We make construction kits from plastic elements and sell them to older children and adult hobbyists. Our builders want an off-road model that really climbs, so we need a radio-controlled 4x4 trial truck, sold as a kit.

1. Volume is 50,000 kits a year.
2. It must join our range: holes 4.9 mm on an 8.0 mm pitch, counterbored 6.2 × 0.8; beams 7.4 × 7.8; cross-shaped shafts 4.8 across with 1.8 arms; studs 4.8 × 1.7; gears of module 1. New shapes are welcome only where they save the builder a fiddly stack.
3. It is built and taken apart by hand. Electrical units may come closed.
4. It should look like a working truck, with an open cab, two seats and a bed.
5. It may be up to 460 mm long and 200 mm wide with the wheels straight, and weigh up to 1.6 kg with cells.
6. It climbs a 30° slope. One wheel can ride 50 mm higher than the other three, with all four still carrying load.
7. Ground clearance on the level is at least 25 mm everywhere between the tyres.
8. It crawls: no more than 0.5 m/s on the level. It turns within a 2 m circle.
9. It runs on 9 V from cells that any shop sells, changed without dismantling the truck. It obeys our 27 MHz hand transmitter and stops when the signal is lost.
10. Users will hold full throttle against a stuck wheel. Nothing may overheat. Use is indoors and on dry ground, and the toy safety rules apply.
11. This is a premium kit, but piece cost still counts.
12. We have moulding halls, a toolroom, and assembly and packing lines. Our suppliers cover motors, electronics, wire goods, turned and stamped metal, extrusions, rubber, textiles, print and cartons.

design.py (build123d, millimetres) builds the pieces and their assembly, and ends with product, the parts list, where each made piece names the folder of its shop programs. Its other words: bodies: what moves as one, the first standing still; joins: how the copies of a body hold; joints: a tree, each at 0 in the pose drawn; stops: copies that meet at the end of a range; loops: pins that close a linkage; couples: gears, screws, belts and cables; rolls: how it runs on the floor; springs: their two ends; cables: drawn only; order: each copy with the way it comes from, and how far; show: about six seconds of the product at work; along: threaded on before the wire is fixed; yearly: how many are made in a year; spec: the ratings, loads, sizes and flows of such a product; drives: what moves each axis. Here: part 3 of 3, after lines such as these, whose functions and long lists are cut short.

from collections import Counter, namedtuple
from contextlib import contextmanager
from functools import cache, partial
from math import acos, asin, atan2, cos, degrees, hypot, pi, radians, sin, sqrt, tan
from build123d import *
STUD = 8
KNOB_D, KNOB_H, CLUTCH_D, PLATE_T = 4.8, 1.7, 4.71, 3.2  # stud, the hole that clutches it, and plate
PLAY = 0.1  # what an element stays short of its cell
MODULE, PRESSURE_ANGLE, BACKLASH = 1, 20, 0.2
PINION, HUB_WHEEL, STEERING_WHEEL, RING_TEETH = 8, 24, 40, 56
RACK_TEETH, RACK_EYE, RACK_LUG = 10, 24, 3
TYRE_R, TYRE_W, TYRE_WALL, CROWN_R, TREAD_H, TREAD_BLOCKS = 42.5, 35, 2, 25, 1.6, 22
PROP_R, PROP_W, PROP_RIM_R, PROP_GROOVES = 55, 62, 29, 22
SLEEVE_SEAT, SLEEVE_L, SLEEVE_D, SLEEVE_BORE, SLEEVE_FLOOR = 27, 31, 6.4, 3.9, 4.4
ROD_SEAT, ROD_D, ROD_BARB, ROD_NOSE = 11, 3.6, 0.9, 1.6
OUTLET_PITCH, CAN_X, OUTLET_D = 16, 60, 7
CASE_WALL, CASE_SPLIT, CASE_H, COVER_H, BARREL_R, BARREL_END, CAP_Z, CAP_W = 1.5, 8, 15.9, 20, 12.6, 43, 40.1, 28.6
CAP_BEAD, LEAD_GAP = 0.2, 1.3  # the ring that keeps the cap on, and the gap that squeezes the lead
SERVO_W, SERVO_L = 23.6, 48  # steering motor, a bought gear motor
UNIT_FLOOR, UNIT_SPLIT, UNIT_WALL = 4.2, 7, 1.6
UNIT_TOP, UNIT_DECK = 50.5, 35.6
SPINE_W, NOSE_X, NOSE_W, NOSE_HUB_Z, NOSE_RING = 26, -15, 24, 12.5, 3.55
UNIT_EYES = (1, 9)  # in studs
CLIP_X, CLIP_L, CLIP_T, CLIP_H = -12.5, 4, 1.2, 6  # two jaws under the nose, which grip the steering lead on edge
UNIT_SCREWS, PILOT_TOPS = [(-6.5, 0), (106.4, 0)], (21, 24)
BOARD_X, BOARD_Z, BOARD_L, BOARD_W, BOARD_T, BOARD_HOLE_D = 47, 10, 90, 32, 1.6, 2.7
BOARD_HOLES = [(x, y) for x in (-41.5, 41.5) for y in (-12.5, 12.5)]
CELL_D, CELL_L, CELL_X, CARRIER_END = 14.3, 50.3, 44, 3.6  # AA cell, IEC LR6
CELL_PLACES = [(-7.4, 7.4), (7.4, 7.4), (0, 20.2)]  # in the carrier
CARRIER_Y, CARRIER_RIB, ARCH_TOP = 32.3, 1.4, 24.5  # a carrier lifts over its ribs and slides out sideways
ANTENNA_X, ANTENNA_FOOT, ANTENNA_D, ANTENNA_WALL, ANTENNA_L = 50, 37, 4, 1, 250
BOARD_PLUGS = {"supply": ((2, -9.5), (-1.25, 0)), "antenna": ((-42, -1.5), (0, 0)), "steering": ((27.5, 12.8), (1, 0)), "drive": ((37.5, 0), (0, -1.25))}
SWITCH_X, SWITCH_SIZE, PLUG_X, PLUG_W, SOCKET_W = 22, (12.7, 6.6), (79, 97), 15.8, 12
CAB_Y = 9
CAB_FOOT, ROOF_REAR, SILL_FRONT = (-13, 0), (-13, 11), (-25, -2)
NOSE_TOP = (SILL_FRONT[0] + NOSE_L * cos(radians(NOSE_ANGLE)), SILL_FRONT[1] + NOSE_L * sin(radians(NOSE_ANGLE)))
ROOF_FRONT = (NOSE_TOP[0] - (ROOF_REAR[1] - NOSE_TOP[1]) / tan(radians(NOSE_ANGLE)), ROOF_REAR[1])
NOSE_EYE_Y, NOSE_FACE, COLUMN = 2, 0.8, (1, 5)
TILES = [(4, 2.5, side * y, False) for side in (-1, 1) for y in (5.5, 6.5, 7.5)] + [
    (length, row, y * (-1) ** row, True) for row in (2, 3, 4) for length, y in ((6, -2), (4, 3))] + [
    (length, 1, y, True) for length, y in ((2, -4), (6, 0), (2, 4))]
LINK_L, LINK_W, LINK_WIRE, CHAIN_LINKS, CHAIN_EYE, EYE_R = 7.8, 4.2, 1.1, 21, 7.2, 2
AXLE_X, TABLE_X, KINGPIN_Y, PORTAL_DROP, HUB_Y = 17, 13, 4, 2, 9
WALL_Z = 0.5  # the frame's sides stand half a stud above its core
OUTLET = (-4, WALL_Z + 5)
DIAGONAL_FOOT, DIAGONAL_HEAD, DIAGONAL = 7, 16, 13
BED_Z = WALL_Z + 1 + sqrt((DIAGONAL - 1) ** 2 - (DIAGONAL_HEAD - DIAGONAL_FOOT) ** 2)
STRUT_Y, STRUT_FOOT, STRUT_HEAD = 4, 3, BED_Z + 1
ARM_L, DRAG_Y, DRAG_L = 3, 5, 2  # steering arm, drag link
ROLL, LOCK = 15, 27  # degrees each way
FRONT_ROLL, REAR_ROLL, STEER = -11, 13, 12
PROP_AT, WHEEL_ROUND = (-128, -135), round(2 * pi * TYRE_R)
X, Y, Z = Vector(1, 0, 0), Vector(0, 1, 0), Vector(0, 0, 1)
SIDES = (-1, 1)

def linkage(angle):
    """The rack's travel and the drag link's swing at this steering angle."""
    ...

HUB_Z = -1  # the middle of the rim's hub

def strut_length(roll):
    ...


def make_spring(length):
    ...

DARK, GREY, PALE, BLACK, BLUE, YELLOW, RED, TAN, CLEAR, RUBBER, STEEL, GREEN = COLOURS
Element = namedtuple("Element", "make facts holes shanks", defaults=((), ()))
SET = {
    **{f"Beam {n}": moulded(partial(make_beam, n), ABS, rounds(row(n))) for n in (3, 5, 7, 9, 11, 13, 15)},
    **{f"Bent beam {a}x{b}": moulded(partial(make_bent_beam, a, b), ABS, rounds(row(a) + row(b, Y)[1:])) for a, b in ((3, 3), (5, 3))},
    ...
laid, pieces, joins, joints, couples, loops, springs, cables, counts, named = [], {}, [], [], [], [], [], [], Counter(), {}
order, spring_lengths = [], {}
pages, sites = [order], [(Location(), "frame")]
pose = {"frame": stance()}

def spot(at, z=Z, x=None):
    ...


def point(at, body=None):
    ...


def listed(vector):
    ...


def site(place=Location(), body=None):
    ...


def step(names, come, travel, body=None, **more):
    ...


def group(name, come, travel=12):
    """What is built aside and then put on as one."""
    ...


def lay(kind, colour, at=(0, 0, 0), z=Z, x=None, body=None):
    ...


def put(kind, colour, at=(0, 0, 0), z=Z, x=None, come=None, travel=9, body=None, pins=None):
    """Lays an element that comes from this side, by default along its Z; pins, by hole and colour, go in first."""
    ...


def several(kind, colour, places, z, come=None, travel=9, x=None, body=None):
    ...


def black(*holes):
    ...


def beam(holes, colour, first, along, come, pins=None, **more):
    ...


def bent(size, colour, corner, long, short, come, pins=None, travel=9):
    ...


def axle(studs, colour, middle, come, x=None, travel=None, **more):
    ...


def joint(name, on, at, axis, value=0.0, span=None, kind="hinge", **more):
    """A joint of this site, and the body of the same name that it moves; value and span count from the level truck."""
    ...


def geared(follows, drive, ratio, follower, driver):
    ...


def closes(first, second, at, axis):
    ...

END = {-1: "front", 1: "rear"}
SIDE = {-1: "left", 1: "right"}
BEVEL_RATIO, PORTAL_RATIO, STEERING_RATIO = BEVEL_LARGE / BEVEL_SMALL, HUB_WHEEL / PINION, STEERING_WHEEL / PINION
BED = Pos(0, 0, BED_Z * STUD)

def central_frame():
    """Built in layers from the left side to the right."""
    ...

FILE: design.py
# Axles. In an axle's own site X points away from the frame, so the front one is the rear one turned round.


def portal_hub(name, side, wheel, stub, stub_studs, drag_arm):
    """Knuckle and portal bar, tied by four links, with the 8:24 pair between them."""
    out, y = Y * side, KINGPIN_Y * side
    put("Knuckle", BLACK, (0, y + side, -1), out, -Z)
    put("Steel axle 6", STEEL, (0, y + 3.5 * side, -PORTAL_DROP), out, travel=9, body=wheel)
    gear = put("Gear 24", DARK, (0, y + 2 * side, -PORTAL_DROP), out, travel=41, body=wheel)
    with group(f"{name} portal bar", out, 33):
        put("Portal bar", BLACK, (0, y + 3 * side, 0), out, -Z)
        axle(stub_studs, BLACK, (0, y + (3.5 - stub_studs / 2) * side, 0), -out, travel=9, body=stub)
        pinion = put("Gear 8", GREY, (0, y + 2 * side, 0), out, come=-out, travel=stub_studs * STUD, body=stub)
    for z in (-1, -3):
        steered = drag_arm and z == -1
        longer = z == -3 or steered
        axle(5 + longer, RED if steered else GREY, (0.5 * longer, y + side, z), X)
        axle(5, GREY, (0, y + 3 * side, z), X)
        put("Link 3", BLACK, (-2, y + side, z), -X, out)
        if steered:
            put("Steering arm", BLACK, (ARM_L - 0.5, DRAG_Y, z), X, out, travel=17)
        else:
            put("Link 3", BLACK, (2, y + side, z), X, out, travel=17)
    put("Bush", GREY, (0, (HUB_Y - 1) * side, -PORTAL_DROP), out, travel=24, body=wheel)
    named[f"{name} gears"] = gear, pinion


def axle_frame(end, shaft):
    """The frame with its bevel pair, the beams that carry the hubs, and the bridge that the struts stand on."""
    put("Frame", GREY)
    crown_gear = put("Bevel gear 20", TAN, (0, 0, 0), Y, come=Z, travel=16, body=shaft)
    axle(7, BLACK, (0, 0, 0), Y, body=shaft)
    with site(body="main shaft"):
        pinion = put("Bevel gear 12", TAN, (0, 0, 0), -X, come=[-Y * 2.5, Z * 2 * STUD])
        put("Bush", GREY, (-2, 0, 0), X, come=Z)
        axle(4, BLACK, (-3, 0, 0), -X)
        put("Joiner", GREY, (-5, 0, 0), -X)  # takes the main shaft's end inside the turntable
    several("Long pin", BLACK, [(x, 2 * side, -0.5) for x in (-3, -1, 1) for side in SIDES], Z, -Z, 17)
    for way in SIDES:
        beam(5, DARK, (-3, -2, way), Y, Z * way)
    for side in SIDES:
        beam(5, BLACK if end < 0 else DARK, (-2, 2 * side, 1), X, Z)
        beam(3, BLACK, (-1, 2 * side, -1), X, -Z)
    beam(9, DARK, (0, -KINGPIN_Y, -PORTAL_DROP), Y, -Z, black(2, 6))
    beam(5, GREY, (0, -2, 2), Y, Z)
    several("Long axle pin", BLUE, [(0, 2 * side, 2.5) for side in SIDES], -Z, Z, 17)
    with group(f"{END[end]} strut bridge", Z):
        colour = GREY if end < 0 else DARK
        put("Link 9", colour, (1, -STRUT_Y, STRUT_FOOT), X, Y)
        several("Long pin", BLUE, [(0.5, side, STRUT_FOOT) for side in SIDES], -X)
        for side in SIDES:
            put("Cross block", DARK, (0, side, STRUT_FOOT), X, Y * side, -X, 17)
        put("Link 9", colour, (-1, -STRUT_Y, STRUT_FOOT), X, Y, -X)
    return crown_gear, pinion


def track_block(side, body):
    """On the hub's lower tie shaft; the track rod is pinned to it."""
    put("Cross block", GREY, (ARM_L, KINGPIN_Y * side, -3), Z, Y * side, X, body=body)


def kingpin(side, body):
    put("Kingpin", GREY, (0, KINGPIN_Y * side, -PORTAL_DROP - 1.5), come=-Z, travel=25, body=body)


def angle_about(axis, start, end):
    return degrees(atan2(start.cross(end).dot(axis), start.dot(end)))


def front_hubs(shaft):
    """Each hub steers on its kingpin, and a ball joint there takes the drive to it."""
    turn = -FRONT_ROLL / BEVEL_RATIO
    for side in SIDES:
        name, out, centre = f"front {SIDE[-side]}", Y * side, (0, KINGPIN_Y * side, 0)
        hub = joint(f"{name} hub", "front axle", centre, Z, STEER, (-LOCK, LOCK))
        stub = joint(f"{name} stub", hub, centre, -Y, turn)
        wheel = joint(f"{name} wheel", hub, (0, HUB_Y * side, -PORTAL_DROP), -Y, -turn / PORTAL_RATIO)
        cup = put("Joint cup", GREY, centre, -out, come=out, body=shaft)
        with group(f"{name} hub", out), site(body=hub):
            portal_hub(name, side, wheel, stub, 3, side > 0)
            ball = put("Joint ball", GREY, centre, out, come=-out, body=stub)
        kingpin(side, hub)
        geared(stub, shaft, 1, ball, cup)  # a pinned ball joint, which runs a little unevenly when it leans
        geared(wheel, stub, -1 / PORTAL_RATIO, *named[f"{name} gears"])


def steering():
    """Gear motor, 8:40 pair, pinion and rack, a drag link to the left hub and the track rod to the right one. The rack is."""
    left, right, rack_eye = "front left hub", "front right hub", RACK_EYE / STUD
    joint("track rod", left, (ARM_L, KINGPIN_Y, -2), Z, -STEER)
    closes("track rod", right, (ARM_L, -KINGPIN_Y, -2), Z)
    track_block(1, left)
    with site(body=right), group("track rod", X, 16):
        track_block(-1, right)
        put("Axle pin", GREY, (ARM_L, -KINGPIN_Y, -2.5), -Z, come=Z)
        put("Beam 9", GREY, (ARM_L, -KINGPIN_Y, -2), Z, Y, travel=17, body="track rod")
        put("Bush", GREY, (ARM_L, -KINGPIN_Y, -1))  # keeps the rod on its pin
    put("Pivot pin", GREY, (ARM_L, KINGPIN_Y, -1.5), -Z, come=Z, travel=17, body=left)

    travel, swing = linkage(STEER)
    per_degree = radians(MODULE * PINION / 2)
    joint("rack", "front axle", (ARM_L, 0, 1), Y, travel, (linkage(-LOCK)[0], linkage(LOCK)[0]), "slide")
    joint("drag link", "rack", (ARM_L, rack_eye, 2), Z, swing)
    closes("drag link", left, (ARM_L, DRAG_Y, 2), Z)
    joint("steering shaft", "front axle", (ARM_L, 0, 2), X, travel / per_degree)
    joint("steering motor", "front axle", (ARM_L, 0, 5), X, -STEERING_RATIO * travel / per_degree)

    put("Axle pin", BLUE, (1.5, -3, STRUT_FOOT), -X, come=X)
    bent("4x2", BLACK, (2, 0, STRUT_FOOT), -Y, -Z, X, black(2))
    rack = put("Rack", BLACK, (ARM_L, 0, 1), Z, Y, X, body="rack")
    pinion = put("Gear 8", DARK, (ARM_L, 0, 2), X, body="steering shaft")
    put("Pin", BLACK, (3.5, 0, 0), X)
    with group("steering motor", X):
        case, hub = lay("Steering motor", DARK, (3.5 - PLAY / STUD, 0, 5), X, Z), lay("Steering motor hub", GREY, (3.5 - PLAY / STUD, 0, 5), X, Z, "steering motor")
        step([case, hub], None, 0)
        named["steering stop"] = [rack, beam(9, BLACK, (4, 0, -2), Z, X, black(6, 8))]
    put("Long pivot pin", GREY, (4.5, 0, STRUT_FOOT), -X, come=X, travel=25)  # it has no collar in the way of the pinion's teeth
    for z, body in ((2, "steering shaft"), (5, "steering motor")):
        axle(4, GREY if z == 2 else BLACK, (3.9 if z == 2 else 4.5, 0, z), X, body=body)
        put("Half bush", BLACK, (4.75, 0, z), X, travel=16, body=body)
    gear = put("Gear 40", PALE, (5.5, 0, 2), X, travel=13, body="steering shaft")
    motor_pinion = put("Gear 8", DARK, (5.5, 0, 5), X, travel=13, body="steering motor")
    axle(2, BLACK, (ARM_L, DRAG_Y, 1.5), Z, travel=9, body=left)
    put("Pin", GREY, (ARM_L, rack_eye, 1.5), Z, body="rack")
    put("Beam 3", BLACK, (ARM_L, rack_eye, 2), Z, Y, body="drag link")
    geared("steering shaft", "rack", 1 / per_degree, pinion, rack)
    geared("steering motor", "steering shaft", -STEERING_RATIO, motor_pinion, gear)
    named["steering motor"] = [case, hub]


def rear_hubs(shaft):
    """The same hubs, locked by a track rod that is pinned to the frame."""
    for side in SIDES:
        name = f"rear {SIDE[side]}"
        wheel = joint(f"{name} wheel", "rear axle", (0, HUB_Y * side, -PORTAL_DROP), Y, REAR_ROLL / BEVEL_RATIO / PORTAL_RATIO)
        put("Joiner", GREY, (0, 3.5 * side, 0), Y, come=Y * side, body=shaft)
        with group(f"{name} hub", Y * side):
            portal_hub(name, side, wheel, shaft, 4, False)
        kingpin(side, "rear axle")
        track_block(side, "rear axle")
    beam(7, GREY, (ARM_L, -3, -1), Y, -Z, black(1, 5))
    put("Beam 9", GREY, (ARM_L, -KINGPIN_Y, -2), Z, Y, X)
    several("Pivot pin", GREY, [(ARM_L, KINGPIN_Y * side, -1.5) for side in SIDES], -Z, Z, 17)
    several("Bush pin", BLACK, [(ARM_L, 3 * side, -2.5) for side in SIDES], Z, -Z, 17)
    gear, pinion = named["rear left gears"]
    geared(shaft, "rear left wheel", -PORTAL_RATIO, pinion, gear)
    geared("rear right wheel", shaft, -1 / PORTAL_RATIO, *named["rear right gears"])


def keel():
    """It ties the underside of the front hubs' beam to the turntable, against the drive's reaction; the rear track rod does that for its hubs."""
    put("Long pin", BLACK, (-3, 0, -PORTAL_DROP - 0.5), Z, come=-Z, travel=17)
    beam(5, DARK, (-3, 0, -PORTAL_DROP - 1), X, -Z, black(3))


def portal_axle(end):
    name, roll = END[end], FRONT_ROLL if end < 0 else REAR_ROLL
    with site(spot((AXLE_X * end, 0, 0), Z, X * end), f"{name} axle"):
        shaft = joint(f"{name} shaft", f"{name} axle", (0, 0, 0), Y * end, -roll / BEVEL_RATIO)
        with group(f"{name} axle", X, 32):
            crown_gear, pinion = axle_frame(end, shaft)
            if end < 0:
                front_hubs(shaft)
                steering()
                geared(shaft, "main shaft", 1 / BEVEL_RATIO, crown_gear, pinion)
            else:
                rear_hubs(shaft)
                geared("main shaft", shaft, BEVEL_RATIO, pinion, crown_gear)
        for way in SIDES:
            several("Bush pin", RED, [(-3, side, 2.5 * way) for side in SIDES], -Z * way, Z * way, 17)
        if end < 0:
            keel()


def wheels():
    for end in SIDES:
        for side in SIDES:
            name = f"{END[end]} {SIDE[side]} wheel"
            at = (AXLE_X * end, (HUB_Y - HUB_Z / STUD) * side, -PORTAL_DROP)
            with site(body=name), group(name, Y * side, 24):
                rim = put("Rim", PALE, at, Y * side)
                named[name] = put("Tyre", RUBBER, at, Y * side, travel=TYRE_W)
            joins.append([rim, named[name], "snap"])  # stretched over the flange, and tight on its bed


# Bed


def receiver():
    mm = lambda *at: Vector(*at) / STUD
    floor = UNIT_FLOOR + UNIT_WALL
    base = put("Receiver base", BLACK)
    put("Receiver board", GREEN, mm(BOARD_X, 0, BOARD_Z), travel=20)
    several("Board screw", STEEL, [mm(BOARD_X + x, y, BOARD_Z + BOARD_T) for x, y in BOARD_HOLES], Z)
    with group("receiver shell", Z, 45):
        shell = put("Receiver shell", BLACK)
        joins.append([put("Power switch", BLACK, mm(SWITCH_X, 0, UNIT_TOP), travel=12), shell, "snap"])
        joins.append([put("Half bush", PALE, mm(NOSE_X + 2, 0, NOSE_HUB_Z), -X, travel=4), shell, "snap"])
        sockets = several("Outlet socket", BLACK, [mm(x, 0, UNIT_DECK) for x in PLUG_X], Z)
        joins.extend([socket, shell, "snap"] for socket in sockets)
    several("Shell screw", STEEL, [mm(x, y, UNIT_FLOOR) for x, y in UNIT_SCREWS], -Z, travel=12)
    for side in SIDES:
        with group(f"{SIDE[side]} cells", [Z * (CARRIER_RIB + 0.4), Y * side * 10, Z * 20]), site(Pos(CELL_X, CARRIER_Y * side, floor)):
            carrier = put("Cell carrier", BLACK)
            for k, (y, z) in enumerate(CELL_PLACES):
                way = (-1) ** k * side
                cell = put("Cell", STEEL, mm(-way * CELL_L / 2, y, z), X * way, come=Vector(0, y, 0).normalized() if y else Z, travel=16)
                joins.append([cell, carrier, "snap"])
        joins.append([put(f"{SIDE[side].title()} cell lid", BLACK, travel=35), base, "snap"])
    antenna = put("Antenna", BLACK, mm(ANTENNA_X, 0, ANTENNA_FOOT), travel=16)
    joins.extend([[antenna, shell, "press"], [put("Antenna tip", BLACK, mm(ANTENNA_X, 0, ANTENNA_FOOT + ANTENNA_L)), antenna, "press"]])
    for x, socket, kind, colour in zip(PLUG_X, sockets, ("Steering plug", "Drive plug"), (GREY, BLACK)):
        joins.append([put(kind, colour, mm(x, 0, UNIT_DECK + 0.8)), socket, "press"])


def inner_rails():
    """Two rails of overlapping beams on either side of the receiver, with the hangers for the struts. Four pins with grips free the receiver."""
    receiver()
    for side in SIDES:
        out = Y * side
        beam(13, DARK, (1, 3 * side, 0), X, out)
        beam(11, DARK, (-5, 4 * side, 0), X, out, black(7, 10))
        for x, kind, y in zip(UNIT_EYES, ("Long bush pin", "Bush pin"), (4.5, 3.5)):
            put(kind, BLACK, (x, y * side, 0), -out, come=out, travel=25)
        beam(13, DARK, (-1, 3 * side, 0), -X, -out, black(1, 4), travel=STUD)
        for end in SIDES:
            put("Cross block", BLACK, (8 * end, 4 * side, 0), out, -X * end, pins=black(0))
            beam(9 if end > 0 else 11, DARK, (11 * end, 2 * side, 0), X * end, -out, black(1, 2))
            several("Pin", BLUE, [(15 * end, 2.5 * side, 0)] + [(19, 2.5 * side, 0)] * (end > 0), out)
            if end < 0:
                several("Long pin", BLACK, [(x, 2.5 * side, 0) for x in (-19, -20)], out)
            for x in (15, 19):
                put("Cross block", GREY, (x * end, 3 * side, 0), out, Z, travel=17)
            for x in (16, 18) if end > 0 else (16,):
                put("Link 2", GREY, (x * end, 3 * side, 1), X, out, Z)
            if end > 0:
                put("Link 3", BLACK, (14, 3 * side, 1), X, Z, out)
                axle(2, GREY, (14.5, 3 * side, 3), X)
                put("Bush", GREY, (15, 3 * side, 3), X)
            axle(7 if end > 0 else 5, BLACK, (17 * end, 3 * side, 1), X * end, travel=40)
        put("Cross block", DARK, (-11, 4 * side, 0), out, -X, pins=black(0))


def posts():
    """The two shafts butt in the joiner's middle. It stands on the lower block, and the deck on the tube above it."""
    for side in SIDES:
        out = Y * side
        for end in SIDES:
            several("Long pin", BLACK, [(6 * end, 3.5 * side, WALL_Z + z) for z in (1, 2)], out)
            with group(f"{END[end]} {SIDE[side]} post", out):
                put("Cross block", BLACK, (6 * end, 5 * side, WALL_Z + 2), out, Z)
                axle(2, RED, (6.5 * end, 5 * side, WALL_Z + 3), X * end)
                put("Cross block", BLACK, (7 * end, 4 * side, WALL_Z + 3), Z, out, X * end)
                put("Axle pin", BLUE, (7 * end, 4 * side, WALL_Z + 3.5), -Z, come=Z)
                put("Joiner", BLACK, (7 * end, 4 * side, WALL_Z + 4.5))
                axle(5, BLACK, (7 * end, 4 * side, WALL_Z + 7 - 2 * PLAY / STUD), Z, travel=9)
                put("Ribbed tube 3", BLACK, (7 * end, 4 * side, WALL_Z + 7 - PLAY / STUD), travel=33)


def braces():
    for side in SIDES:
        out = Y * side
        for end in SIDES:
            foot, head = Vector(DIAGONAL_FOOT * end, 4 * side, WALL_Z + 1), Vector(DIAGONAL_HEAD * end, 4 * side, BED_Z)
            several("Long pin", BLUE, [head - out * 1.5], out)
            beam(DIAGONAL, DARK, foot, (head - foot).normalized(), out)
        beam(15, DARK, (-7, 5 * side, WALL_Z + 1), X, out, black(0, 14))


def struts():
    for end, roll in ((-1, FRONT_ROLL), (1, REAR_ROLL)):
        for side in SIDES:
            name, axle_body = f"{END[end]} {SIDE[side]}", f"{END[end]} axle"
            head, foot = Vector(AXLE_X * end, STRUT_Y * side, STRUT_HEAD), Vector(AXLE_X * end, STRUT_Y * side, STRUT_FOOT)
            reach = foot.rotate(Axis.X, roll) - head
            level, length = (head - foot).length * STUD, reach.length * STUD
            sleeve_body = joint(f"{name} sleeve", "frame", head, X, angle_about(X, -Z, reach))
            rod_body = joint(f"{name} rod", sleeve_body, foot, -Z, length - level, (strut_length(ROLL) - level, strut_length(-ROLL) - level), "slide")
            closes(rod_body, axle_body, foot, X)
            spring_lengths[name] = round(length - SLEEVE_SEAT - ROD_SEAT, 2)
            SET[f"Spring {name}"] = Element(cache(partial(make_spring, spring_lengths[name])), {"material": "spring steel"})
            with site(body=sleeve_body), group(f"{name} strut", Y * side):
                sleeve = put("Strut sleeve", YELLOW, head, X, -Z)
                spring = put(f"Spring {name}", STEEL, head - Z * SLEEVE_SEAT / STUD, -Z, travel=16)
                joins.append([put("Strut rod", BLACK, foot, X, Z, -Z, 36, rod_body), sleeve, "snap"])
            springs.append({"copy": spring, "from": [sleeve_body, listed(point(head - Z * SLEEVE_SEAT / STUD, sleeve_body))],
                            "to": [rod_body, listed(point(foot + Z * ROD_SEAT / STUD, rod_body))]})
            named[f"{name} strut"] = [sleeve, laid[-1].name]
            axle(3, GREY, head, X) if end > 0 else axle(2, GREY, head + X / 2, -X)
            with site(body=axle_body):
                axle(5 if end > 0 else 4, GREY if end > 0 else TAN, foot, X * end, travel=24)
                for way in SIDES:
                    if end < 0:
                        put("Half bush", GREY, foot + X * 1.75 * way, X * way)
                    else:
                        put("Link 3", BLACK, foot + X * 2 * way, X * way, -Z)
                if end > 0:
                    several("Bush", GREY, [foot - Z * 2 + X * way for way in SIDES], X, Y * side)
                    axle(5, GREY, foot - Z * 2, X, travel=24)


def bed_frame():
    for side in SIDES:
        put("Cross block", GREY, (20, 4 * side, 1), Z, -Y * side, X)
    beam(15, DARK, (20, -7, 0), Y, -Z, black(3, 11))
    several("Axle pin", BLUE, [(-12, 4 * side, 0.5) for side in SIDES], Z)
    beam(15, DARK, (-12, -7, 1), Y, Z)
    for side in SIDES:
        inward, y = -Y * side, CAB_Y * side
        bent("5x3", DARK, (20, y, -1), inward, -X, -Z, black(2, 4))
        several("Long pin", BLACK, [(-12, 7 * side, 0.5)], -Z)
        bent("5x3", DARK, (-12, y, -1), X, inward, -Z)
        beam(3, DARK, (-12, y, 0), X, Z, black(0, 2))
        put("End connector", BLACK, (3, y, OUTLET[1] + 2 - BED_Z), Y * side, Z, pins=black(0))
        put("Axle pin", BLUE, (3, y, -0.5), Z)
        beam(15, DARK, (-9, y, 0), X, Z, black(0, 1))
        beam(7, DARK, (4, y, -1), X, -Z, black(0, 1))
        beam(15, DARK, (8, y, 0), X, Z, black(0, 2, 10, 12))
        beam(5, DARK, (22, y, -1), inward, -Z, black(0))
        put("Axle pin", BLUE, (-12, 8 * side, -0.5), -Z, come=Z)
        put("Cross block", DARK, (CAB_FOOT[0], 8 * side, 0), Y, X, Z)
    beam(15, DARK, (22, -7, 0), Y, Z, black(0, 2, 12, 14))


# Cab


def seat_and_floor(side):
    out = Y * side
    bent("5x3", BLACK, (-21, side, -2), -X, Z, -out, black(6), STUD)
    beam(3, BLUE, (-21, 4 * side, 0), X, out)
    several("Long pin", BLUE, [(-21, 4.5 * side, 0)], out)
    with group(f"{SIDE[side]} seat", out):
        bent("3x3", GREY, (-18, 5 * side, 0), -X, Z, out)
        for z, colour in ((1, BLUE), (2, GREY)):
            put("Long pin", colour, (-18, 5.5 * side, z), -out, come=out, travel=17)
        beam(7, BLUE, (-18, 6 * side, 1), Z, out)
        put("Long pin", BLUE, (-18, 5.5 * side, 7), -out)
        put("Cross block", GREY, (-18, 5 * side, 7), out, Z, -out, 17)
        beam(7, BLUE if side < 0 else BLACK, (-18, 4 * side, 1), Z, -out)
        beam(5, BLUE, (-21, 6 * side, 0), X, out, {1: BLUE, 3: GREY})


def cab_point(corner, y=0):
    return Vector(corner[0], y, corner[1])


DOWN_NOSE = (cab_point(SILL_FRONT) - cab_point(NOSE_TOP)).normalized()
UP_SCREEN = (cab_point(ROOF_FRONT) - cab_point(NOSE_TOP)).normalized()
OUT_OF_NOSE = Y.cross(DOWN_NOSE)
DOOR_BAR_ENDS = {-1: SILL_FRONT, 1: NOSE_TOP}


def cross_bar(corner, colour, x, threaded):
    """Its shaft goes in first; then elements are slid on from both ends, inmost first, and last the pins for the cab's sides."""
    axle(13, GREY if colour == GREY else BLACK, cab_point(corner), Y, x)
    slid = {}
    for side in SIDES:
        for kind, y, way in threaded:
            slid[y, side] = put(kind, colour, cab_point(corner, y * side), Y, way, Y * side, (9 - y) * STUD), cab_point(corner, y * side) + way / 2, way
        put("Ribbed joiner", colour, cab_point(corner, 6.5 * side), Y * side, x)
        put("Long axle pin", BLUE, cab_point(corner, 7.5 * side), Y * side, x)
        if corner != DOOR_BAR_ENDS[side]:
            put("Spacer", colour, cab_point(corner, 8 * side), Y * side, travel=17)
    return slid


def nose():
    panel = spot(cab_point(NOSE_TOP), OUT_OF_NOSE, DOWN_NOSE)
    with site(panel), group("nose panel", Z):
        plate = put("Nose plate", BLACK)
        for length, down, across, lying in TILES:
            joins.append([put(f"Tile {length}", BLACK, (down, across, NOSE_FACE / STUD), Z, (-Y if across < 0 else Y) if lying else X), plate, "press"])
        axle(3, TAN, (*COLUMN, -1.7), -Z)
        put("Bush", PALE, (*COLUMN, -1.5), -Z, travel=20)
        put("Steering wheel", PALE, (*COLUMN, -2.5), -Z)
    put("Bush", BLACK, cab_point(SILL_FRONT), Y, DOWN_NOSE, OUT_OF_NOSE)
    sill = cross_bar(SILL_FRONT, BLACK, DOWN_NOSE, [("Stud clip", 3, DOWN_NOSE), ("Stud clip", 4, OUT_OF_NOSE), ("Bush", 5, DOWN_NOSE)])
    several("Bush", BLACK, [cab_point(NOSE_TOP, y) for y in SIDES], Y, OUT_OF_NOSE, x=DOWN_NOSE)
    with group("screen post", OUT_OF_NOSE):
        top, front = cab_point(NOSE_TOP), cab_point(ROOF_FRONT)
        axle(8, BLACK, (top + front) / 2, UP_SCREEN, Y)
        put("Bush", BLACK, front - UP_SCREEN * 2, UP_SCREEN, Y, travel=17)
        put("End connector", BLACK, top, Y, UP_SCREEN, -UP_SCREEN)
        put("End connector", BLACK, front, Y, -UP_SCREEN, UP_SCREEN)
    chain_seats = sill | cross_bar(NOSE_TOP, BLACK, DOWN_NOSE, [("Joiner", 3.5, DOWN_NOSE), ("Stud clip", 5, -DOWN_NOSE)])
    cross_bar(ROOF_FRONT, GREY, X, [("Ribbed tube 5", 3, X)])
    for side in SIDES:
        clip, at, stud = chain_seats[4, side]
        joins.append([put("Lamp", CLEAR, at, stud, Y), clip, "press"])
    return chain_seats

def cab_side(side):
    out, y = Y * side, CAB_Y * side
    foot, rear, front, sill, top = (cab_point(corner, y) for corner in (CAB_FOOT, ROOF_REAR, ROOF_FRONT, SILL_FRONT, NOSE_TOP))
    put("Pin", GREY, foot - out / 2, out)
    door_bar(side, foot + Z * 5, cab_point(DOOR_BAR_ENDS[side], y))
    with group(f"{SIDE[side]} cab side", out):
        put("Corner connector", BLACK, foot, Y, -X)
        axle(4, BLACK, foot + Z * 2.5, Z, travel=9)
        put("Joiner", BLACK, foot + Z * 2.5, travel=24)
        put("Straight connector", BLACK, foot + Z * 5, Y, Z, Z)
        axle(5, GREY, foot + Z * 8, Z, travel=9)
        put("Joiner", BLACK, foot + Z * 7.5, travel=32)
        put("Corner connector", BLACK, rear, Y, -Z, Z)
        axle(2, BLACK, rear - X * 1.5, -X, travel=9)
        put("Straight connector", BLACK, rear - X * 3, Z if side < 0 else Y, X, -X)
        axle(6, BLACK, rear - X * 6.7, -X, travel=9)
        for along in (5.6, 7.8):
            put("Ribbed joiner", BLACK, rear - X * along, -X, travel=40)
        axle(5, GREY, foot - X * 3, -X, travel=9)
        put("Ribbed tube 3", BLACK, foot - X * 3, -X, travel=32)
        with group(f"{SIDE[side]} sill", -X):
            put("Link 3", BLACK, foot - X * 5, X, -Z)
            axle(7, BLACK, sill + X * 4, -X, travel=9)
            put("Half bush", RED, sill + X * 6.25, -X, travel=48)
            put("Joiner", BLACK, sill + X * 4.75, -X, travel=44)
            put("Ribbed joiner", BLACK, sill + X * 2.6, -X, travel=28)
        with group(f"{SIDE[side]} cab front", -X):
            put("Angle connector", BLACK, sill, -Y, X)
            axle(4, BLACK, (sill + top) / 2, -DOWN_NOSE, Y, 9)
            put("Joiner", BLACK, (sill + top) / 2, -DOWN_NOSE, Y, travel=24)
            put("Wide connector", BLACK, top, Y, UP_SCREEN, -DOWN_NOSE)
            axle(8, BLACK, (top + front) / 2, UP_SCREEN, Y, 9)
            for kind, along in (("Joiner", 2.5), ("Joiner", 4.52), ("Ribbed joiner", 6.55)):
                put(kind, BLACK, top + UP_SCREEN * along, UP_SCREEN, Y, travel=56)
            put("Angle connector", BLACK, front, Y, X, UP_SCREEN)


def door_bar(side, hinge, toward):
    """It braces the rear pillar; the left one ends on the sill's cross bar, the right one on that at the top of the nose."""
    out, aim = Y * side, (toward - hinge).normalized()
    with group(f"{SIDE[side]} door bar", out, 17):
        start, end = hinge + aim - out, toward - out
        put("Link 2", BLACK, hinge - out * 2, out, aim)
        put("Long axle pin", BLUE, hinge - out * 1.5, out, aim)
        put("Spacer", BLACK, hinge - out, out, travel=17)
        put("Axle pin", RED, start - out / 2, out, aim)
        put("End connector", BLACK, start, Y, aim, out)
        axle(12, BLACK, (start + end) / 2, aim, Y, 9)
        put("Ribbed tube 5", BLACK, start + aim * 4, aim, Y, travel=96)
        put("End connector", BLACK, end, Y, -aim, aim)


def cab():
    for side in SIDES:
        seat_and_floor(side)
    chain_seats = nose()
    cab_side(-1)
    with group("rear roof bar", Y):
        cross_bar(ROOF_REAR, GREY, X, [("Ribbed tube 5", 3, X)])
    cab_side(1)
    return chain_seats


def stack():
    put("Axle pin", BLUE, (-12, 6, 1.5), -Z, come=Z)
    put("Joiner", GREY, (-12, 6, 2.5))
    axle(6, GREY, (-12, 6, 5.5), Z, travel=9)
    put("Joiner", GREY, (-12, 6, 6.5), travel=24)
    put("Link 2", GREY, (-12, 6, 8), Z, Y)
    put("Hose", GREY, (-12, 7, 7.5), come=Y, travel=6)
    axle(5, GREY, (-12, 7, 9), Z, travel=16)
    put("Joiner", GREY, (-12, 7, 9.5), travel=24)
    put("Angle connector", GREY, (-12, 7, 12), X, -Z, Z)


# From a link's middle to its two pivots: the end wire of one link turns in the end loop of the next.
LOOP, WIRE = (LINK_L - LINK_W) / 2 + PLAY, (LINK_L - LINK_WIRE) / 2
END_LOOP = LOOP - 0.5
LINK_PIVOTS = [(END_LOOP, WIRE), *[(LOOP, LOOP) if k % 2 else (WIRE, WIRE) for k in range(1, CHAIN_LINKS - 1)], (WIRE, END_LOOP)]


def bisect(rising, low, high):
    for _ in range(30):
        middle = (low + high) / 2
        low, high = (low, middle) if rising(middle) > 0 else (middle, high)
    return middle


def hanging(start, end):
    """The pivots of a chain that hangs between two eyes."""
    span, lengths = Vector(end.X - start.X, end.Y - start.Y), [sum(pair) for pair in LINK_PIVOTS]

    def runs(pull, lead):
        return [(length * pull / hypot(pull, k - lead), length * (k - lead) / hypot(pull, k - lead)) for k, length in enumerate(lengths)]

    def lowest(pull):
        return bisect(lambda lead: end.Z - start.Z - sum(rise for _, rise in runs(pull, lead)), 0, CHAIN_LINKS)

    pull = bisect(lambda pull: sum(run for run, _ in runs(pull, lowest(pull))) - span.length, 0.01, 50)
    pivots = [start]
    for run, rise in runs(pull, lowest(pull)):
        pivots.append(pivots[-1] + span.normalized() * run + Z * rise)
    return pivots


def chain(name, seats, outward):
    """It is bought whole, its links closed; its two end plates are pressed on their studs, and the links hang plumb between them."""
    ends, hooks = [], []
    for holder, at, stud in seats:
        ends.append(lay("Chain end dark grey", DARK, at, stud, outward))
        joins.append([ends[-1], holder, "press"])
        hooks.append(point(at + (outward * CHAIN_EYE + stud * LINK_WIRE / 2) / STUD))
    pivots, across, links = hanging(*hooks), (hooks[1] - hooks[0]).cross(Z), []
    with site((pose["frame"] * sites[-1][0]).inverse()):
        for k, (a, b) in enumerate(zip(pivots, pivots[1:])):
            along = (b - a).normalized()
            edge_on = along.cross(across).normalized()
            links.append(lay("Chain link dark grey", DARK, (a + along * LINK_PIVOTS[k][0]) / STUD, along.cross(edge_on) if k % 2 else edge_on, along))
    with group(f"{name} chain", stud, KNOB_H + 0.3):
        step(ends, None, 0)
        for alternate in (links[::2], links[1::2]):
            step(alternate, None, 0, in_place="threaded")  # as its maker has linked them
    joins.extend([a, b, "linked"] for a, b in [(ends[0], links[0]), *zip(links, links[1:]), (ends[1], links[-1])])


def chains(chain_seats):
    for name, y in (("upper", 5), ("lower", 3)):
        chain(name, [chain_seats[y, side] for side in SIDES], OUT_OF_NOSE)
    for side in SIDES:
        places = [Vector(22, 6 * side, 0.5), Vector(22, 8 * side, -0.5)]
        chain(SIDE[side], [(pin, at, Z) for pin, at in zip(several("Stud pin", GREY, places, -Z, Z), places)], X)


def loose_wheel():
    with site(pose["frame"].inverse()):
        at = Vector(*PROP_AT, PROP_W / 2) / STUD
        joint("loose wheel", "frame", at, -X, 0, (0, WHEEL_ROUND), "slide", loose=True)
        step([lay(kind, colour, at, body="loose wheel") for kind, colour in (("Loose tyre", RUBBER), ("Loose rim", STEEL))], -X, PROP_R)


# Wiring, in mm from the middle of the bed rails


def cable(diameter, finish, *way, on_axle=0):
    """So many of its last points move with the front axle."""
    bodies = ["frame"] * (len(way) - on_axle) + ["front axle"] * on_axle
    places = [point(Vector(at) / STUD, body) for at, body in zip(way, bodies)]
    legs = [(b - a).normalized() for a, b in zip(places, places[1:])]
    headings = [(a + b).normalized() for a, b in zip([legs[0], *legs], [*legs, legs[-1]])]
    cables.append({"d": diameter, "finish": finish, "through": [[body, listed(at), listed(on)] for body, at, on in zip(bodies, places, headings)]})


def wiring():
    """Inside the receiver each wire has a loop, so the shell lifts 50 mm and each carrier comes right out while plugged in. Those wires are."""
    red, dark = "red plastic", "black plastic"

    def pin(plug, side, height=7):
        middle, pitch = BOARD_PLUGS[plug]
        return Vector(BOARD_X, 0, BOARD_Z + BOARD_T + height) + Vector(middle) + Vector(pitch) * side

    def flipped(way):
        return [(x, -y, z) for x, y, z in way]

    front, rear, tab_y, tab_z = CELL_X - CELL_L / 2 - 2.8, CELL_X + CELL_L / 2 + 2.8, CARRIER_Y - 12, UNIT_FLOOR + UNIT_WALL + 13.2
    lug = UNIT_TOP - 10
    lead = [(front, tab_y, tab_z), (front, 14.5, tab_z), (front + 6, 10, 18), (32, 10, 18), (39, 7, 19), (33, 3, 21), (22, 4, 23)]
    cable(1.2, red, *flipped(lead), (14, -4, 28), (SWITCH_X - 5, -1, 34), (SWITCH_X - 3, 0, lug))
    cable(1.2, dark, *lead, (17, 8, 27), (24, 9, 31), (33, 1, 30), pin("supply", 1, 18) - X * 5, pin("supply", 1))
    cable(1.2, red, (SWITCH_X + 3, 0, lug), (SWITCH_X + 2, -3, 36), (17, -9, 36), (10, -13, 32), (14, -18, 29), (28, -18, 29), (42, -16, 29), pin("supply", -1, 18) - Y * 2, pin("supply", -1))
    link = [(rear, tab_y, tab_z), (rear - 1, 14.5, 21), (63, 16, 26), (50, 15, 32), (38, 10, 37)]
    cable(1.2, dark, *flipped(link), (33, 0, 38), *reversed(link))
    for side, colour in zip(SIDES, (red, dark)):
        steering, drive = (Vector(x, -3 * side, UNIT_DECK - 4) for x in PLUG_X)
        cable(1, colour, pin("steering", side, 6), pin("steering", side, 10), (68, 11 + side, 27), (46, 11 + side, 28), (39 - side, 6, 28), (46, 1 - side, 29), (64, -side, 29),
              steering - (4, 0, 3.5), steering)
        cable(1, colour, pin("drive", side), (81, -2 * side, 25.5), (60, -1.5 * side, 25), (55, -5.5 * side, 25), (60, -9 * side, 25), (86, -9 * side, 25), drive - (3, 2 * side, 4.5), drive)
    cable(0.6, "copper", pin("antenna", 0, 0), pin("antenna", 0, 9), (14, 4, 34), (36, 5, 33), (ANTENNA_X - 4, 1, 28), (ANTENNA_X, 0, ANTENNA_FOOT - 5), (ANTENNA_X, 0, ANTENNA_FOOT - 2),
          (ANTENNA_X, 0, ANTENNA_FOOT + 10), (ANTENNA_X, 0, ANTENNA_FOOT + ANTENNA_L - 2))

    plug_z, motor_x, motor_z = UNIT_DECK + 3.5, OUTLET[0] * STUD + CAN_X, (OUTLET[1] - BED_Z) * STUD
    for side in SIDES:
        shift, y = side + 1, side * (2.5 * STUD + BARREL_END + LEAD_GAP / 2)
        down = [(PLUG_X[1] + shift, -PLUG_W / 2, plug_z), (PLUG_X[1] + shift, -20, plug_z - 1), (93 + shift, -41, 27), (88 + shift, -53, 8)]
        across = [(82, -59, -12), (68, y, motor_z + 4)] if side < 0 else [(86, -52, -12), (72, -40, -24), (66, 0, motor_z), (66, 48, motor_z), (61, y - 3, motor_z)]
        cable(1.5, dark, *down, *across, (motor_x + 22, y, motor_z), (motor_x + 14, y, motor_z), (motor_x + 5.3, y, motor_z))
    servo_end, servo_z = -(AXLE_X + 3.5) * STUD + SERVO_L + PLAY, (5 - BED_Z) * STUD
    cable(1.5, dark, (PLUG_X[0] + 7, 0, plug_z + 2.3), (93, 0, 47), (108, 0, 49), (126, 0, 40), (133, 0, 22), (127, 0, 2), (110, 0, -8), (60, 0, -9),
          *[(CLIP_X + k * CLIP_L, 0, 0) for k in (3, 1, -1, -2)], (-48, 0, -9), (-68, 0, -26), (-82, 0, servo_z - 2), (servo_end + 14, 0, servo_z), (servo_end, 0, servo_z), on_axle=2)


def grips():
    """Every pin snaps into the round holes that it passes, and every cross shaft is pressed into the cross holes on its way."""
    cell = lambda at: tuple(int(value // (2 * STUD)) for value in at)
    holes = {}
    for copy in laid:
        for at, axis, shape, half in SET[copy.kind].holes:
            middle = (copy.level * Pos(at)).position
            holes.setdefault((shape, *cell(middle)), []).append((copy.name, middle, (copy.level * Pos(at + axis)).position - middle, half))
    found = {}
    for copy in laid:
        origin, way = copy.level.position, copy.level.z_axis.direction
        for start, end, shape in SET[copy.kind].shanks:
            low, high = zip(*[sorted(pair) for pair in zip(cell(origin + way * (start - STUD) - (1, 1, 1)), cell(origin + way * (end + STUD) + (1, 1, 1)))])
            for key in ((shape, i, j, k) for i in range(low[0] - 1, high[0] + 2) for j in range(low[1] - 1, high[1] + 2) for k in range(low[2] - 1, high[2] + 2)):
                for name, middle, axis, half in holes.get(key, ()):
                    along = (middle - origin).dot(way)
                    if abs(axis.dot(way)) > 0.99 and (middle - origin - way * along).length < 0.2 and min(end, along + half) - max(start, along - half) > 2:
                        found[copy.name, name] = "snap" if shape == "o" else "press"
    return [[*pair, how] for pair, how in found.items()]


def build():
    central_frame()
    posts()
    for end in SIDES:
        portal_axle(end)
    with site(BED), group("deck", Z, 30):
        inner_rails()
    braces()
    struts()
    with site(BED):
        bed_frame()
        chain_seats = cab()
        stack()
        chains(chain_seats)
        wiring()
    wheels()
    loose_wheel()
    joins.extend(grips())


def copies(piece):
    return [pose[copy.body] * copy.level * SET[copy.kind].make() for copy in laid if copy.piece == piece]


build()

if __name__ == "__main__":
    assembly = Compound(children=[
        *copies("Angle connector black"),  # Angle connector black
        *copies("Angle connector grey"),  # Angle connector grey
        *copies("Antenna black"),  # Antenna black
        *copies("Antenna tip"),  # Antenna tip
        *copies("Axle 2 black"),  # Axle 2 black
        *copies("Axle 2 grey"),  # Axle 2 grey
        *copies("Axle 2 red"),  # Axle 2 red
        *copies("Axle 3 black"),  # Axle 3 black
        *copies("Axle 3 grey"),  # Axle 3 grey
        *copies("Axle 3 tan"),  # Axle 3 tan
        *copies("Axle 4 black"),  # Axle 4 black
        *copies("Axle 4 grey"),  # Axle 4 grey
        *copies("Axle 4 tan"),  # Axle 4 tan
        *copies("Axle 5 black"),  # Axle 5 black
        *copies("Axle 5 grey"),  # Axle 5 grey
        *copies("Axle 6 black"),  # Axle 6 black
        *copies("Axle 6 grey"),  # Axle 6 grey
        *copies("Axle 6 red"),  # Axle 6 red
        *copies("Axle 7 black"),  # Axle 7 black
        *copies("Axle 8 black"),  # Axle 8 black
        *copies("Axle 10 black"),  # Axle 10 black
        *copies("Axle 12 black"),  # Axle 12 black
        *copies("Axle 13 black"),  # Axle 13 black
        *copies("Axle 13 grey"),  # Axle 13 grey
        *copies("Axle pin blue"),  # Axle pin blue
        *copies("Axle pin grey"),  # Axle pin grey
        *copies("Axle pin red"),  # Axle pin red
        *copies("Beam 3 black"),  # Beam 3 black
        *copies("Beam 3 blue"),  # Beam 3 blue
        *copies("Beam 3 dark grey"),  # Beam 3 dark grey
        *copies("Beam 5 black"),  # Beam 5 black
        *copies("Beam 5 blue"),  # Beam 5 blue
        *copies("Beam 5 dark grey"),  # Beam 5 dark grey
        *copies("Beam 5 grey"),  # Beam 5 grey
        *copies("Beam 7 black"),  # Beam 7 black
        *copies("Beam 7 blue"),  # Beam 7 blue
        *copies("Beam 7 dark grey"),  # Beam 7 dark grey
        *copies("Beam 7 grey"),  # Beam 7 grey
        *copies("Beam 9 black"),  # Beam 9 black
        *copies("Beam 9 dark grey"),  # Beam 9 dark grey
        *copies("Beam 9 grey"),  # Beam 9 grey
        *copies("Beam 11 dark grey"),  # Beam 11 dark grey
        *copies("Beam 13 dark grey"),  # Beam 13 dark grey
        *copies("Beam 15 dark grey"),  # Beam 15 dark grey
        *copies("Bearing block dark grey"),  # Bearing block dark grey
        *copies("Bent beam 3x3 grey"),  # Bent beam 3x3 grey
        *copies("Bent beam 4x2 black"),  # Bent beam 4x2 black
        *copies("Bent beam 4x2 dark grey"),  # Bent beam 4x2 dark grey
        *copies("Bent beam 5x3 black"),  # Bent beam 5x3 black
        *copies("Bent beam 5x3 dark grey"),  # Bent beam 5x3 dark grey
        *copies("Bent beam 5x3 grey"),  # Bent beam 5x3 grey
        *copies("Bevel gear 12 tan"),  # Bevel gear 12 tan
        *copies("Bevel gear 20 tan"),  # Bevel gear 20 tan
        *copies("Bevel gear 20 yellow"),  # Bevel gear 20 yellow
        *copies("Board screw"),  # Board screw
        *copies("Bush black"),  # Bush black
        *copies("Bush grey"),  # Bush grey
        *copies("Bush pale grey"),  # Bush pale grey
        *copies("Bush pin black"),  # Bush pin black
        *copies("Bush pin red"),  # Bush pin red
        *copies("Cell"),  # Cell
        *copies("Cell carrier"),  # Cell carrier
        *copies("Chain end dark grey"),  # Chain end dark grey
        *copies("Chain link dark grey"),  # Chain link dark grey
        *copies("Cluster gear pale grey"),  # Cluster gear pale grey
        *copies("Corner connector black"),  # Corner connector black
        *copies("Cross block black"),  # Cross block black
        *copies("Cross block dark grey"),  # Cross block dark grey
        *copies("Cross block grey"),  # Cross block grey
        *copies("Drive plug"),  # Drive plug
        *copies("End connector black"),  # End connector black
        *copies("Fast outlet red"),  # Fast outlet red
        *copies("Frame dark grey"),  # Frame dark grey
        *copies("Frame grey"),  # Frame grey
        *copies("Gear 8 dark grey"),  # Gear 8 dark grey
        *copies("Gear 8 grey"),  # Gear 8 grey
        *copies("Gear 24 dark grey"),  # Gear 24 dark grey
        *copies("Gear 40 pale grey"),  # Gear 40 pale grey
        *copies("Gear post 8"),  # Gear post 8
        *copies("Gear post 14"),  # Gear post 14
        *copies("Half bush black"),  # Half bush black
        *copies("Half bush grey"),  # Half bush grey
        *copies("Half bush pale grey"),  # Half bush pale grey
        *copies("Half bush red"),  # Half bush red
        *copies("Hose"),  # Hose
        *copies("Idler gear pale grey"),  # Idler gear pale grey
        *copies("Joiner black"),  # Joiner black
        *copies("Joiner grey"),  # Joiner grey
        *copies("Joint ball grey"),  # Joint ball grey
        *copies("Joint cup grey"),  # Joint cup grey
        *copies("Kingpin grey"),  # Kingpin grey
        *copies("Knuckle black"),  # Knuckle black
        *copies("Lamp"),  # Lamp
        *copies("Left cell lid black"),  # Left cell lid black
        *copies("Link 2 black"),  # Link 2 black
        *copies("Link 2 grey"),  # Link 2 grey
        *copies("Link 3 black"),  # Link 3 black
        *copies("Link 9 dark grey"),  # Link 9 dark grey
        *copies("Link 9 grey"),  # Link 9 grey
        *copies("Long axle pin blue"),  # Long axle pin blue
        *copies("Long bush pin black"),  # Long bush pin black
        *copies("Long pin black"),  # Long pin black
        *copies("Long pin blue"),  # Long pin blue
        *copies("Long pin grey"),  # Long pin grey
        *copies("Long pivot pin grey"),  # Long pivot pin grey
        *copies("Loose rim"),  # Loose rim
        *copies("Loose tyre"),  # Loose tyre
        *copies("Motor base black"),  # Motor base black
        *copies("Motor can"),  # Motor can
        *copies("Motor cap black"),  # Motor cap black
        *copies("Motor cover black"),  # Motor cover black
        *copies("Motor pinion pale grey"),  # Motor pinion pale grey
        *copies("Motor rotor"),  # Motor rotor
        *copies("Nose plate black"),  # Nose plate black
        *copies("Outlet socket"),  # Outlet socket
        *copies("Pin black"),  # Pin black
        *copies("Pin blue"),  # Pin blue
        *copies("Pin grey"),  # Pin grey
        *copies("Pin tan"),  # Pin tan
        *copies("Pivot pin grey"),  # Pivot pin grey
        *copies("Portal bar black"),  # Portal bar black
        *copies("Power switch"),  # Power switch
        *copies("Rack black"),  # Rack black
        *copies("Receiver base black"),  # Receiver base black
        *copies("Receiver board"),  # Receiver board
        *copies("Receiver shell black"),  # Receiver shell black
        *copies("Ribbed joiner black"),  # Ribbed joiner black
        *copies("Ribbed joiner grey"),  # Ribbed joiner grey
        *copies("Ribbed tube 3 black"),  # Ribbed tube 3 black
        *copies("Ribbed tube 5 black"),  # Ribbed tube 5 black
        *copies("Ribbed tube 5 grey"),  # Ribbed tube 5 grey
        *copies("Right cell lid black"),  # Right cell lid black
        *copies("Rim pale grey"),  # Rim pale grey
        *copies("Shell screw"),  # Shell screw
        *copies("Slow outlet red"),  # Slow outlet red
        *copies("Spacer black"),  # Spacer black
        *copies("Spacer grey"),  # Spacer grey
        *copies("Spring front left"),  # Spring front left
        *copies("Spring front right"),  # Spring front right
        *copies("Spring rear left"),  # Spring rear left
        *copies("Spring rear right"),  # Spring rear right
        *copies("Steel axle 6"),  # Steel axle 6
        *copies("Steering arm black"),  # Steering arm black
        *copies("Steering motor"),  # Steering motor
        *copies("Steering motor hub"),  # Steering motor hub
        *copies("Steering plug"),  # Steering plug
        *copies("Steering wheel pale grey"),  # Steering wheel pale grey
        *copies("Straight connector black"),  # Straight connector black
        *copies("Strut rod black"),  # Strut rod black
        *copies("Strut sleeve yellow"),  # Strut sleeve yellow
        *copies("Stud clip black"),  # Stud clip black
        *copies("Stud pin grey"),  # Stud pin grey
        *copies("Tile 2 black"),  # Tile 2 black
        *copies("Tile 4 black"),  # Tile 4 black
        *copies("Tile 6 black"),  # Tile 6 black
        *copies("Turntable base grey"),  # Turntable base grey
        *copies("Turntable ring black"),  # Turntable ring black
        *copies("Tyre"),  # Tyre
        *copies("Upright dark grey"),  # Upright dark grey
        *copies("Wide connector black"),  # Wide connector black
    ])

DRIVE_RATIO, STEERING_GAIN, GEAR_LOSS = BEVEL_RATIO ** 3 * PORTAL_RATIO, STEERING_RATIO * ARM_L * STUD / (MODULE * PINION / 2), 0.7
# At a motor's outlet: N m for each ampere, amperes idle, rated and at the most, and rpm at 9 V.
# The drive bridge holds the two motors to 1.6 A together: 14 N at the tyres, more than the truck weighs, and 19 MPa in a ball joint's neck.
# The steering bridge holds its motor to 0.2 A.
DRIVE_MOTOR, STEERING_MOTOR = (0.049, 0.16, 0.8, 0.8, 1240), (0.14, 0.065, 0.2, 0.2, 380)


def drive(axis, motor, figures, ratio):
    per_ampere, idle, *amperes, rpm = figures
    rated, peak = (round(per_ampere * (current - idle) * ratio * GEAR_LOSS, 2) for current in amperes)
    return {"joint": axis, "by": named[motor], "rated": rated, "peak": peak, "speed": round(6 * rpm / ratio)}


product = {
    "name": "Radio-controlled 4x4 trial truck",
    "yearly": 50000,  # as a kit; the hub cheeks, steering arm, rack, uprights and nose plate are mouldings of its own where a hobbyist stacks small elements
    "pieces": pieces,
    "bodies": {body: [copy.name for copy in laid if copy.body == body] for body in pose},
    "joins": joins,
    "joints": joints,
    "stops": [*[{"joint": f"{END[end]} axle", "at": side * ROLL - roll, "between": named[f"{END[end]} {SIDE[side]} strut"]}
                for end, roll in ((-1, FRONT_ROLL), (1, REAR_ROLL)) for side in SIDES],
              *[{"joint": "front left hub", "at": side * LOCK - STEER, "between": named["steering stop"]} for side in SIDES]],
    "loops": loops,
    "couples": couples,
    "springs": springs,
    "drives": [*[drive("rear left wheel", f"{side} motor", DRIVE_MOTOR, DRIVE_RATIO) for side in SIDE.values()],
               drive("front left hub", "steering motor", STEERING_MOTOR, STEERING_GAIN)],
    "rolls": {"along": [-1, 0, 0], "driven_by": "rear left wheel",
              "wheels": [[name, named[name]] for name in ("rear left wheel", "rear right wheel")]},
    # Supply: six AA cells in series, 9 V, 1.6 A climbing and 1.8 A at the most, through the power switch to plug J1 and a 3 A resettable fuse.
    # Logic: 3.3 V, 10 mA from the board's regulator behind a diode and a hold-up capacitor, for the 27 MHz stage and the decoder; the antenna wire ends on pad J4.
    # Drive motors: in parallel, the right one crossed, each with its thermal protector and capacitor, 1.6 A at the most, from the MOSFET bridge,
    # which the decoder chops by shunt R3, by two chokes, plug J2, the rear socket and two two-core leads, which the motor caps clamp.
    # Whenever the truck isn't driving, that bridge shorts both motors, as long as the board has power.
    # Steering motor: 0.2 A at the most, from bridge U3 by two chokes, plug J3, the front socket and the flat lead.
    # A clip under the receiver's nose holds that lead above the cross shaft, and from there it is slack for the axle's roll.
    # The 27 MHz hand transmitter is a unit of its own, and is left out.
    # There are no brakes, encoders or sensors; the switch stops all motors, and so does the decoder when it loses the signal.
    "cables": cables,  # the wires and plugs inside the receiver go in before its shell, and the leads after the deck
    "order": order,  # a gear or bush that is laid before its shaft is held in line while the shaft is fed through it, one at a time
    "show": [{"move": {"loose wheel": WHEEL_ROUND}, "seconds": 0.8},
             {"move": {"front left hub": LOCK - STEER}, "seconds": 0.6},
             {"move": {"front left hub": -LOCK - STEER, "front axle": 1.5}, "seconds": 1.4},
             {"move": {"front axle": ROLL - FRONT_ROLL, "rear axle": -REAR_ROLL, "front left hub": -STEER}, "seconds": 0.8},
             {"move": {"front axle": 0.5, "rear axle": 0}, "seconds": 0.8},
             {"move": {"rear left wheel": -360, "loose wheel": 0}, "seconds": 1.4},
             {"move": {"front left hub": 0, "front axle": 0}, "seconds": 0.6}],
    "spec": {"grams": 1390, "volts": 9},
}
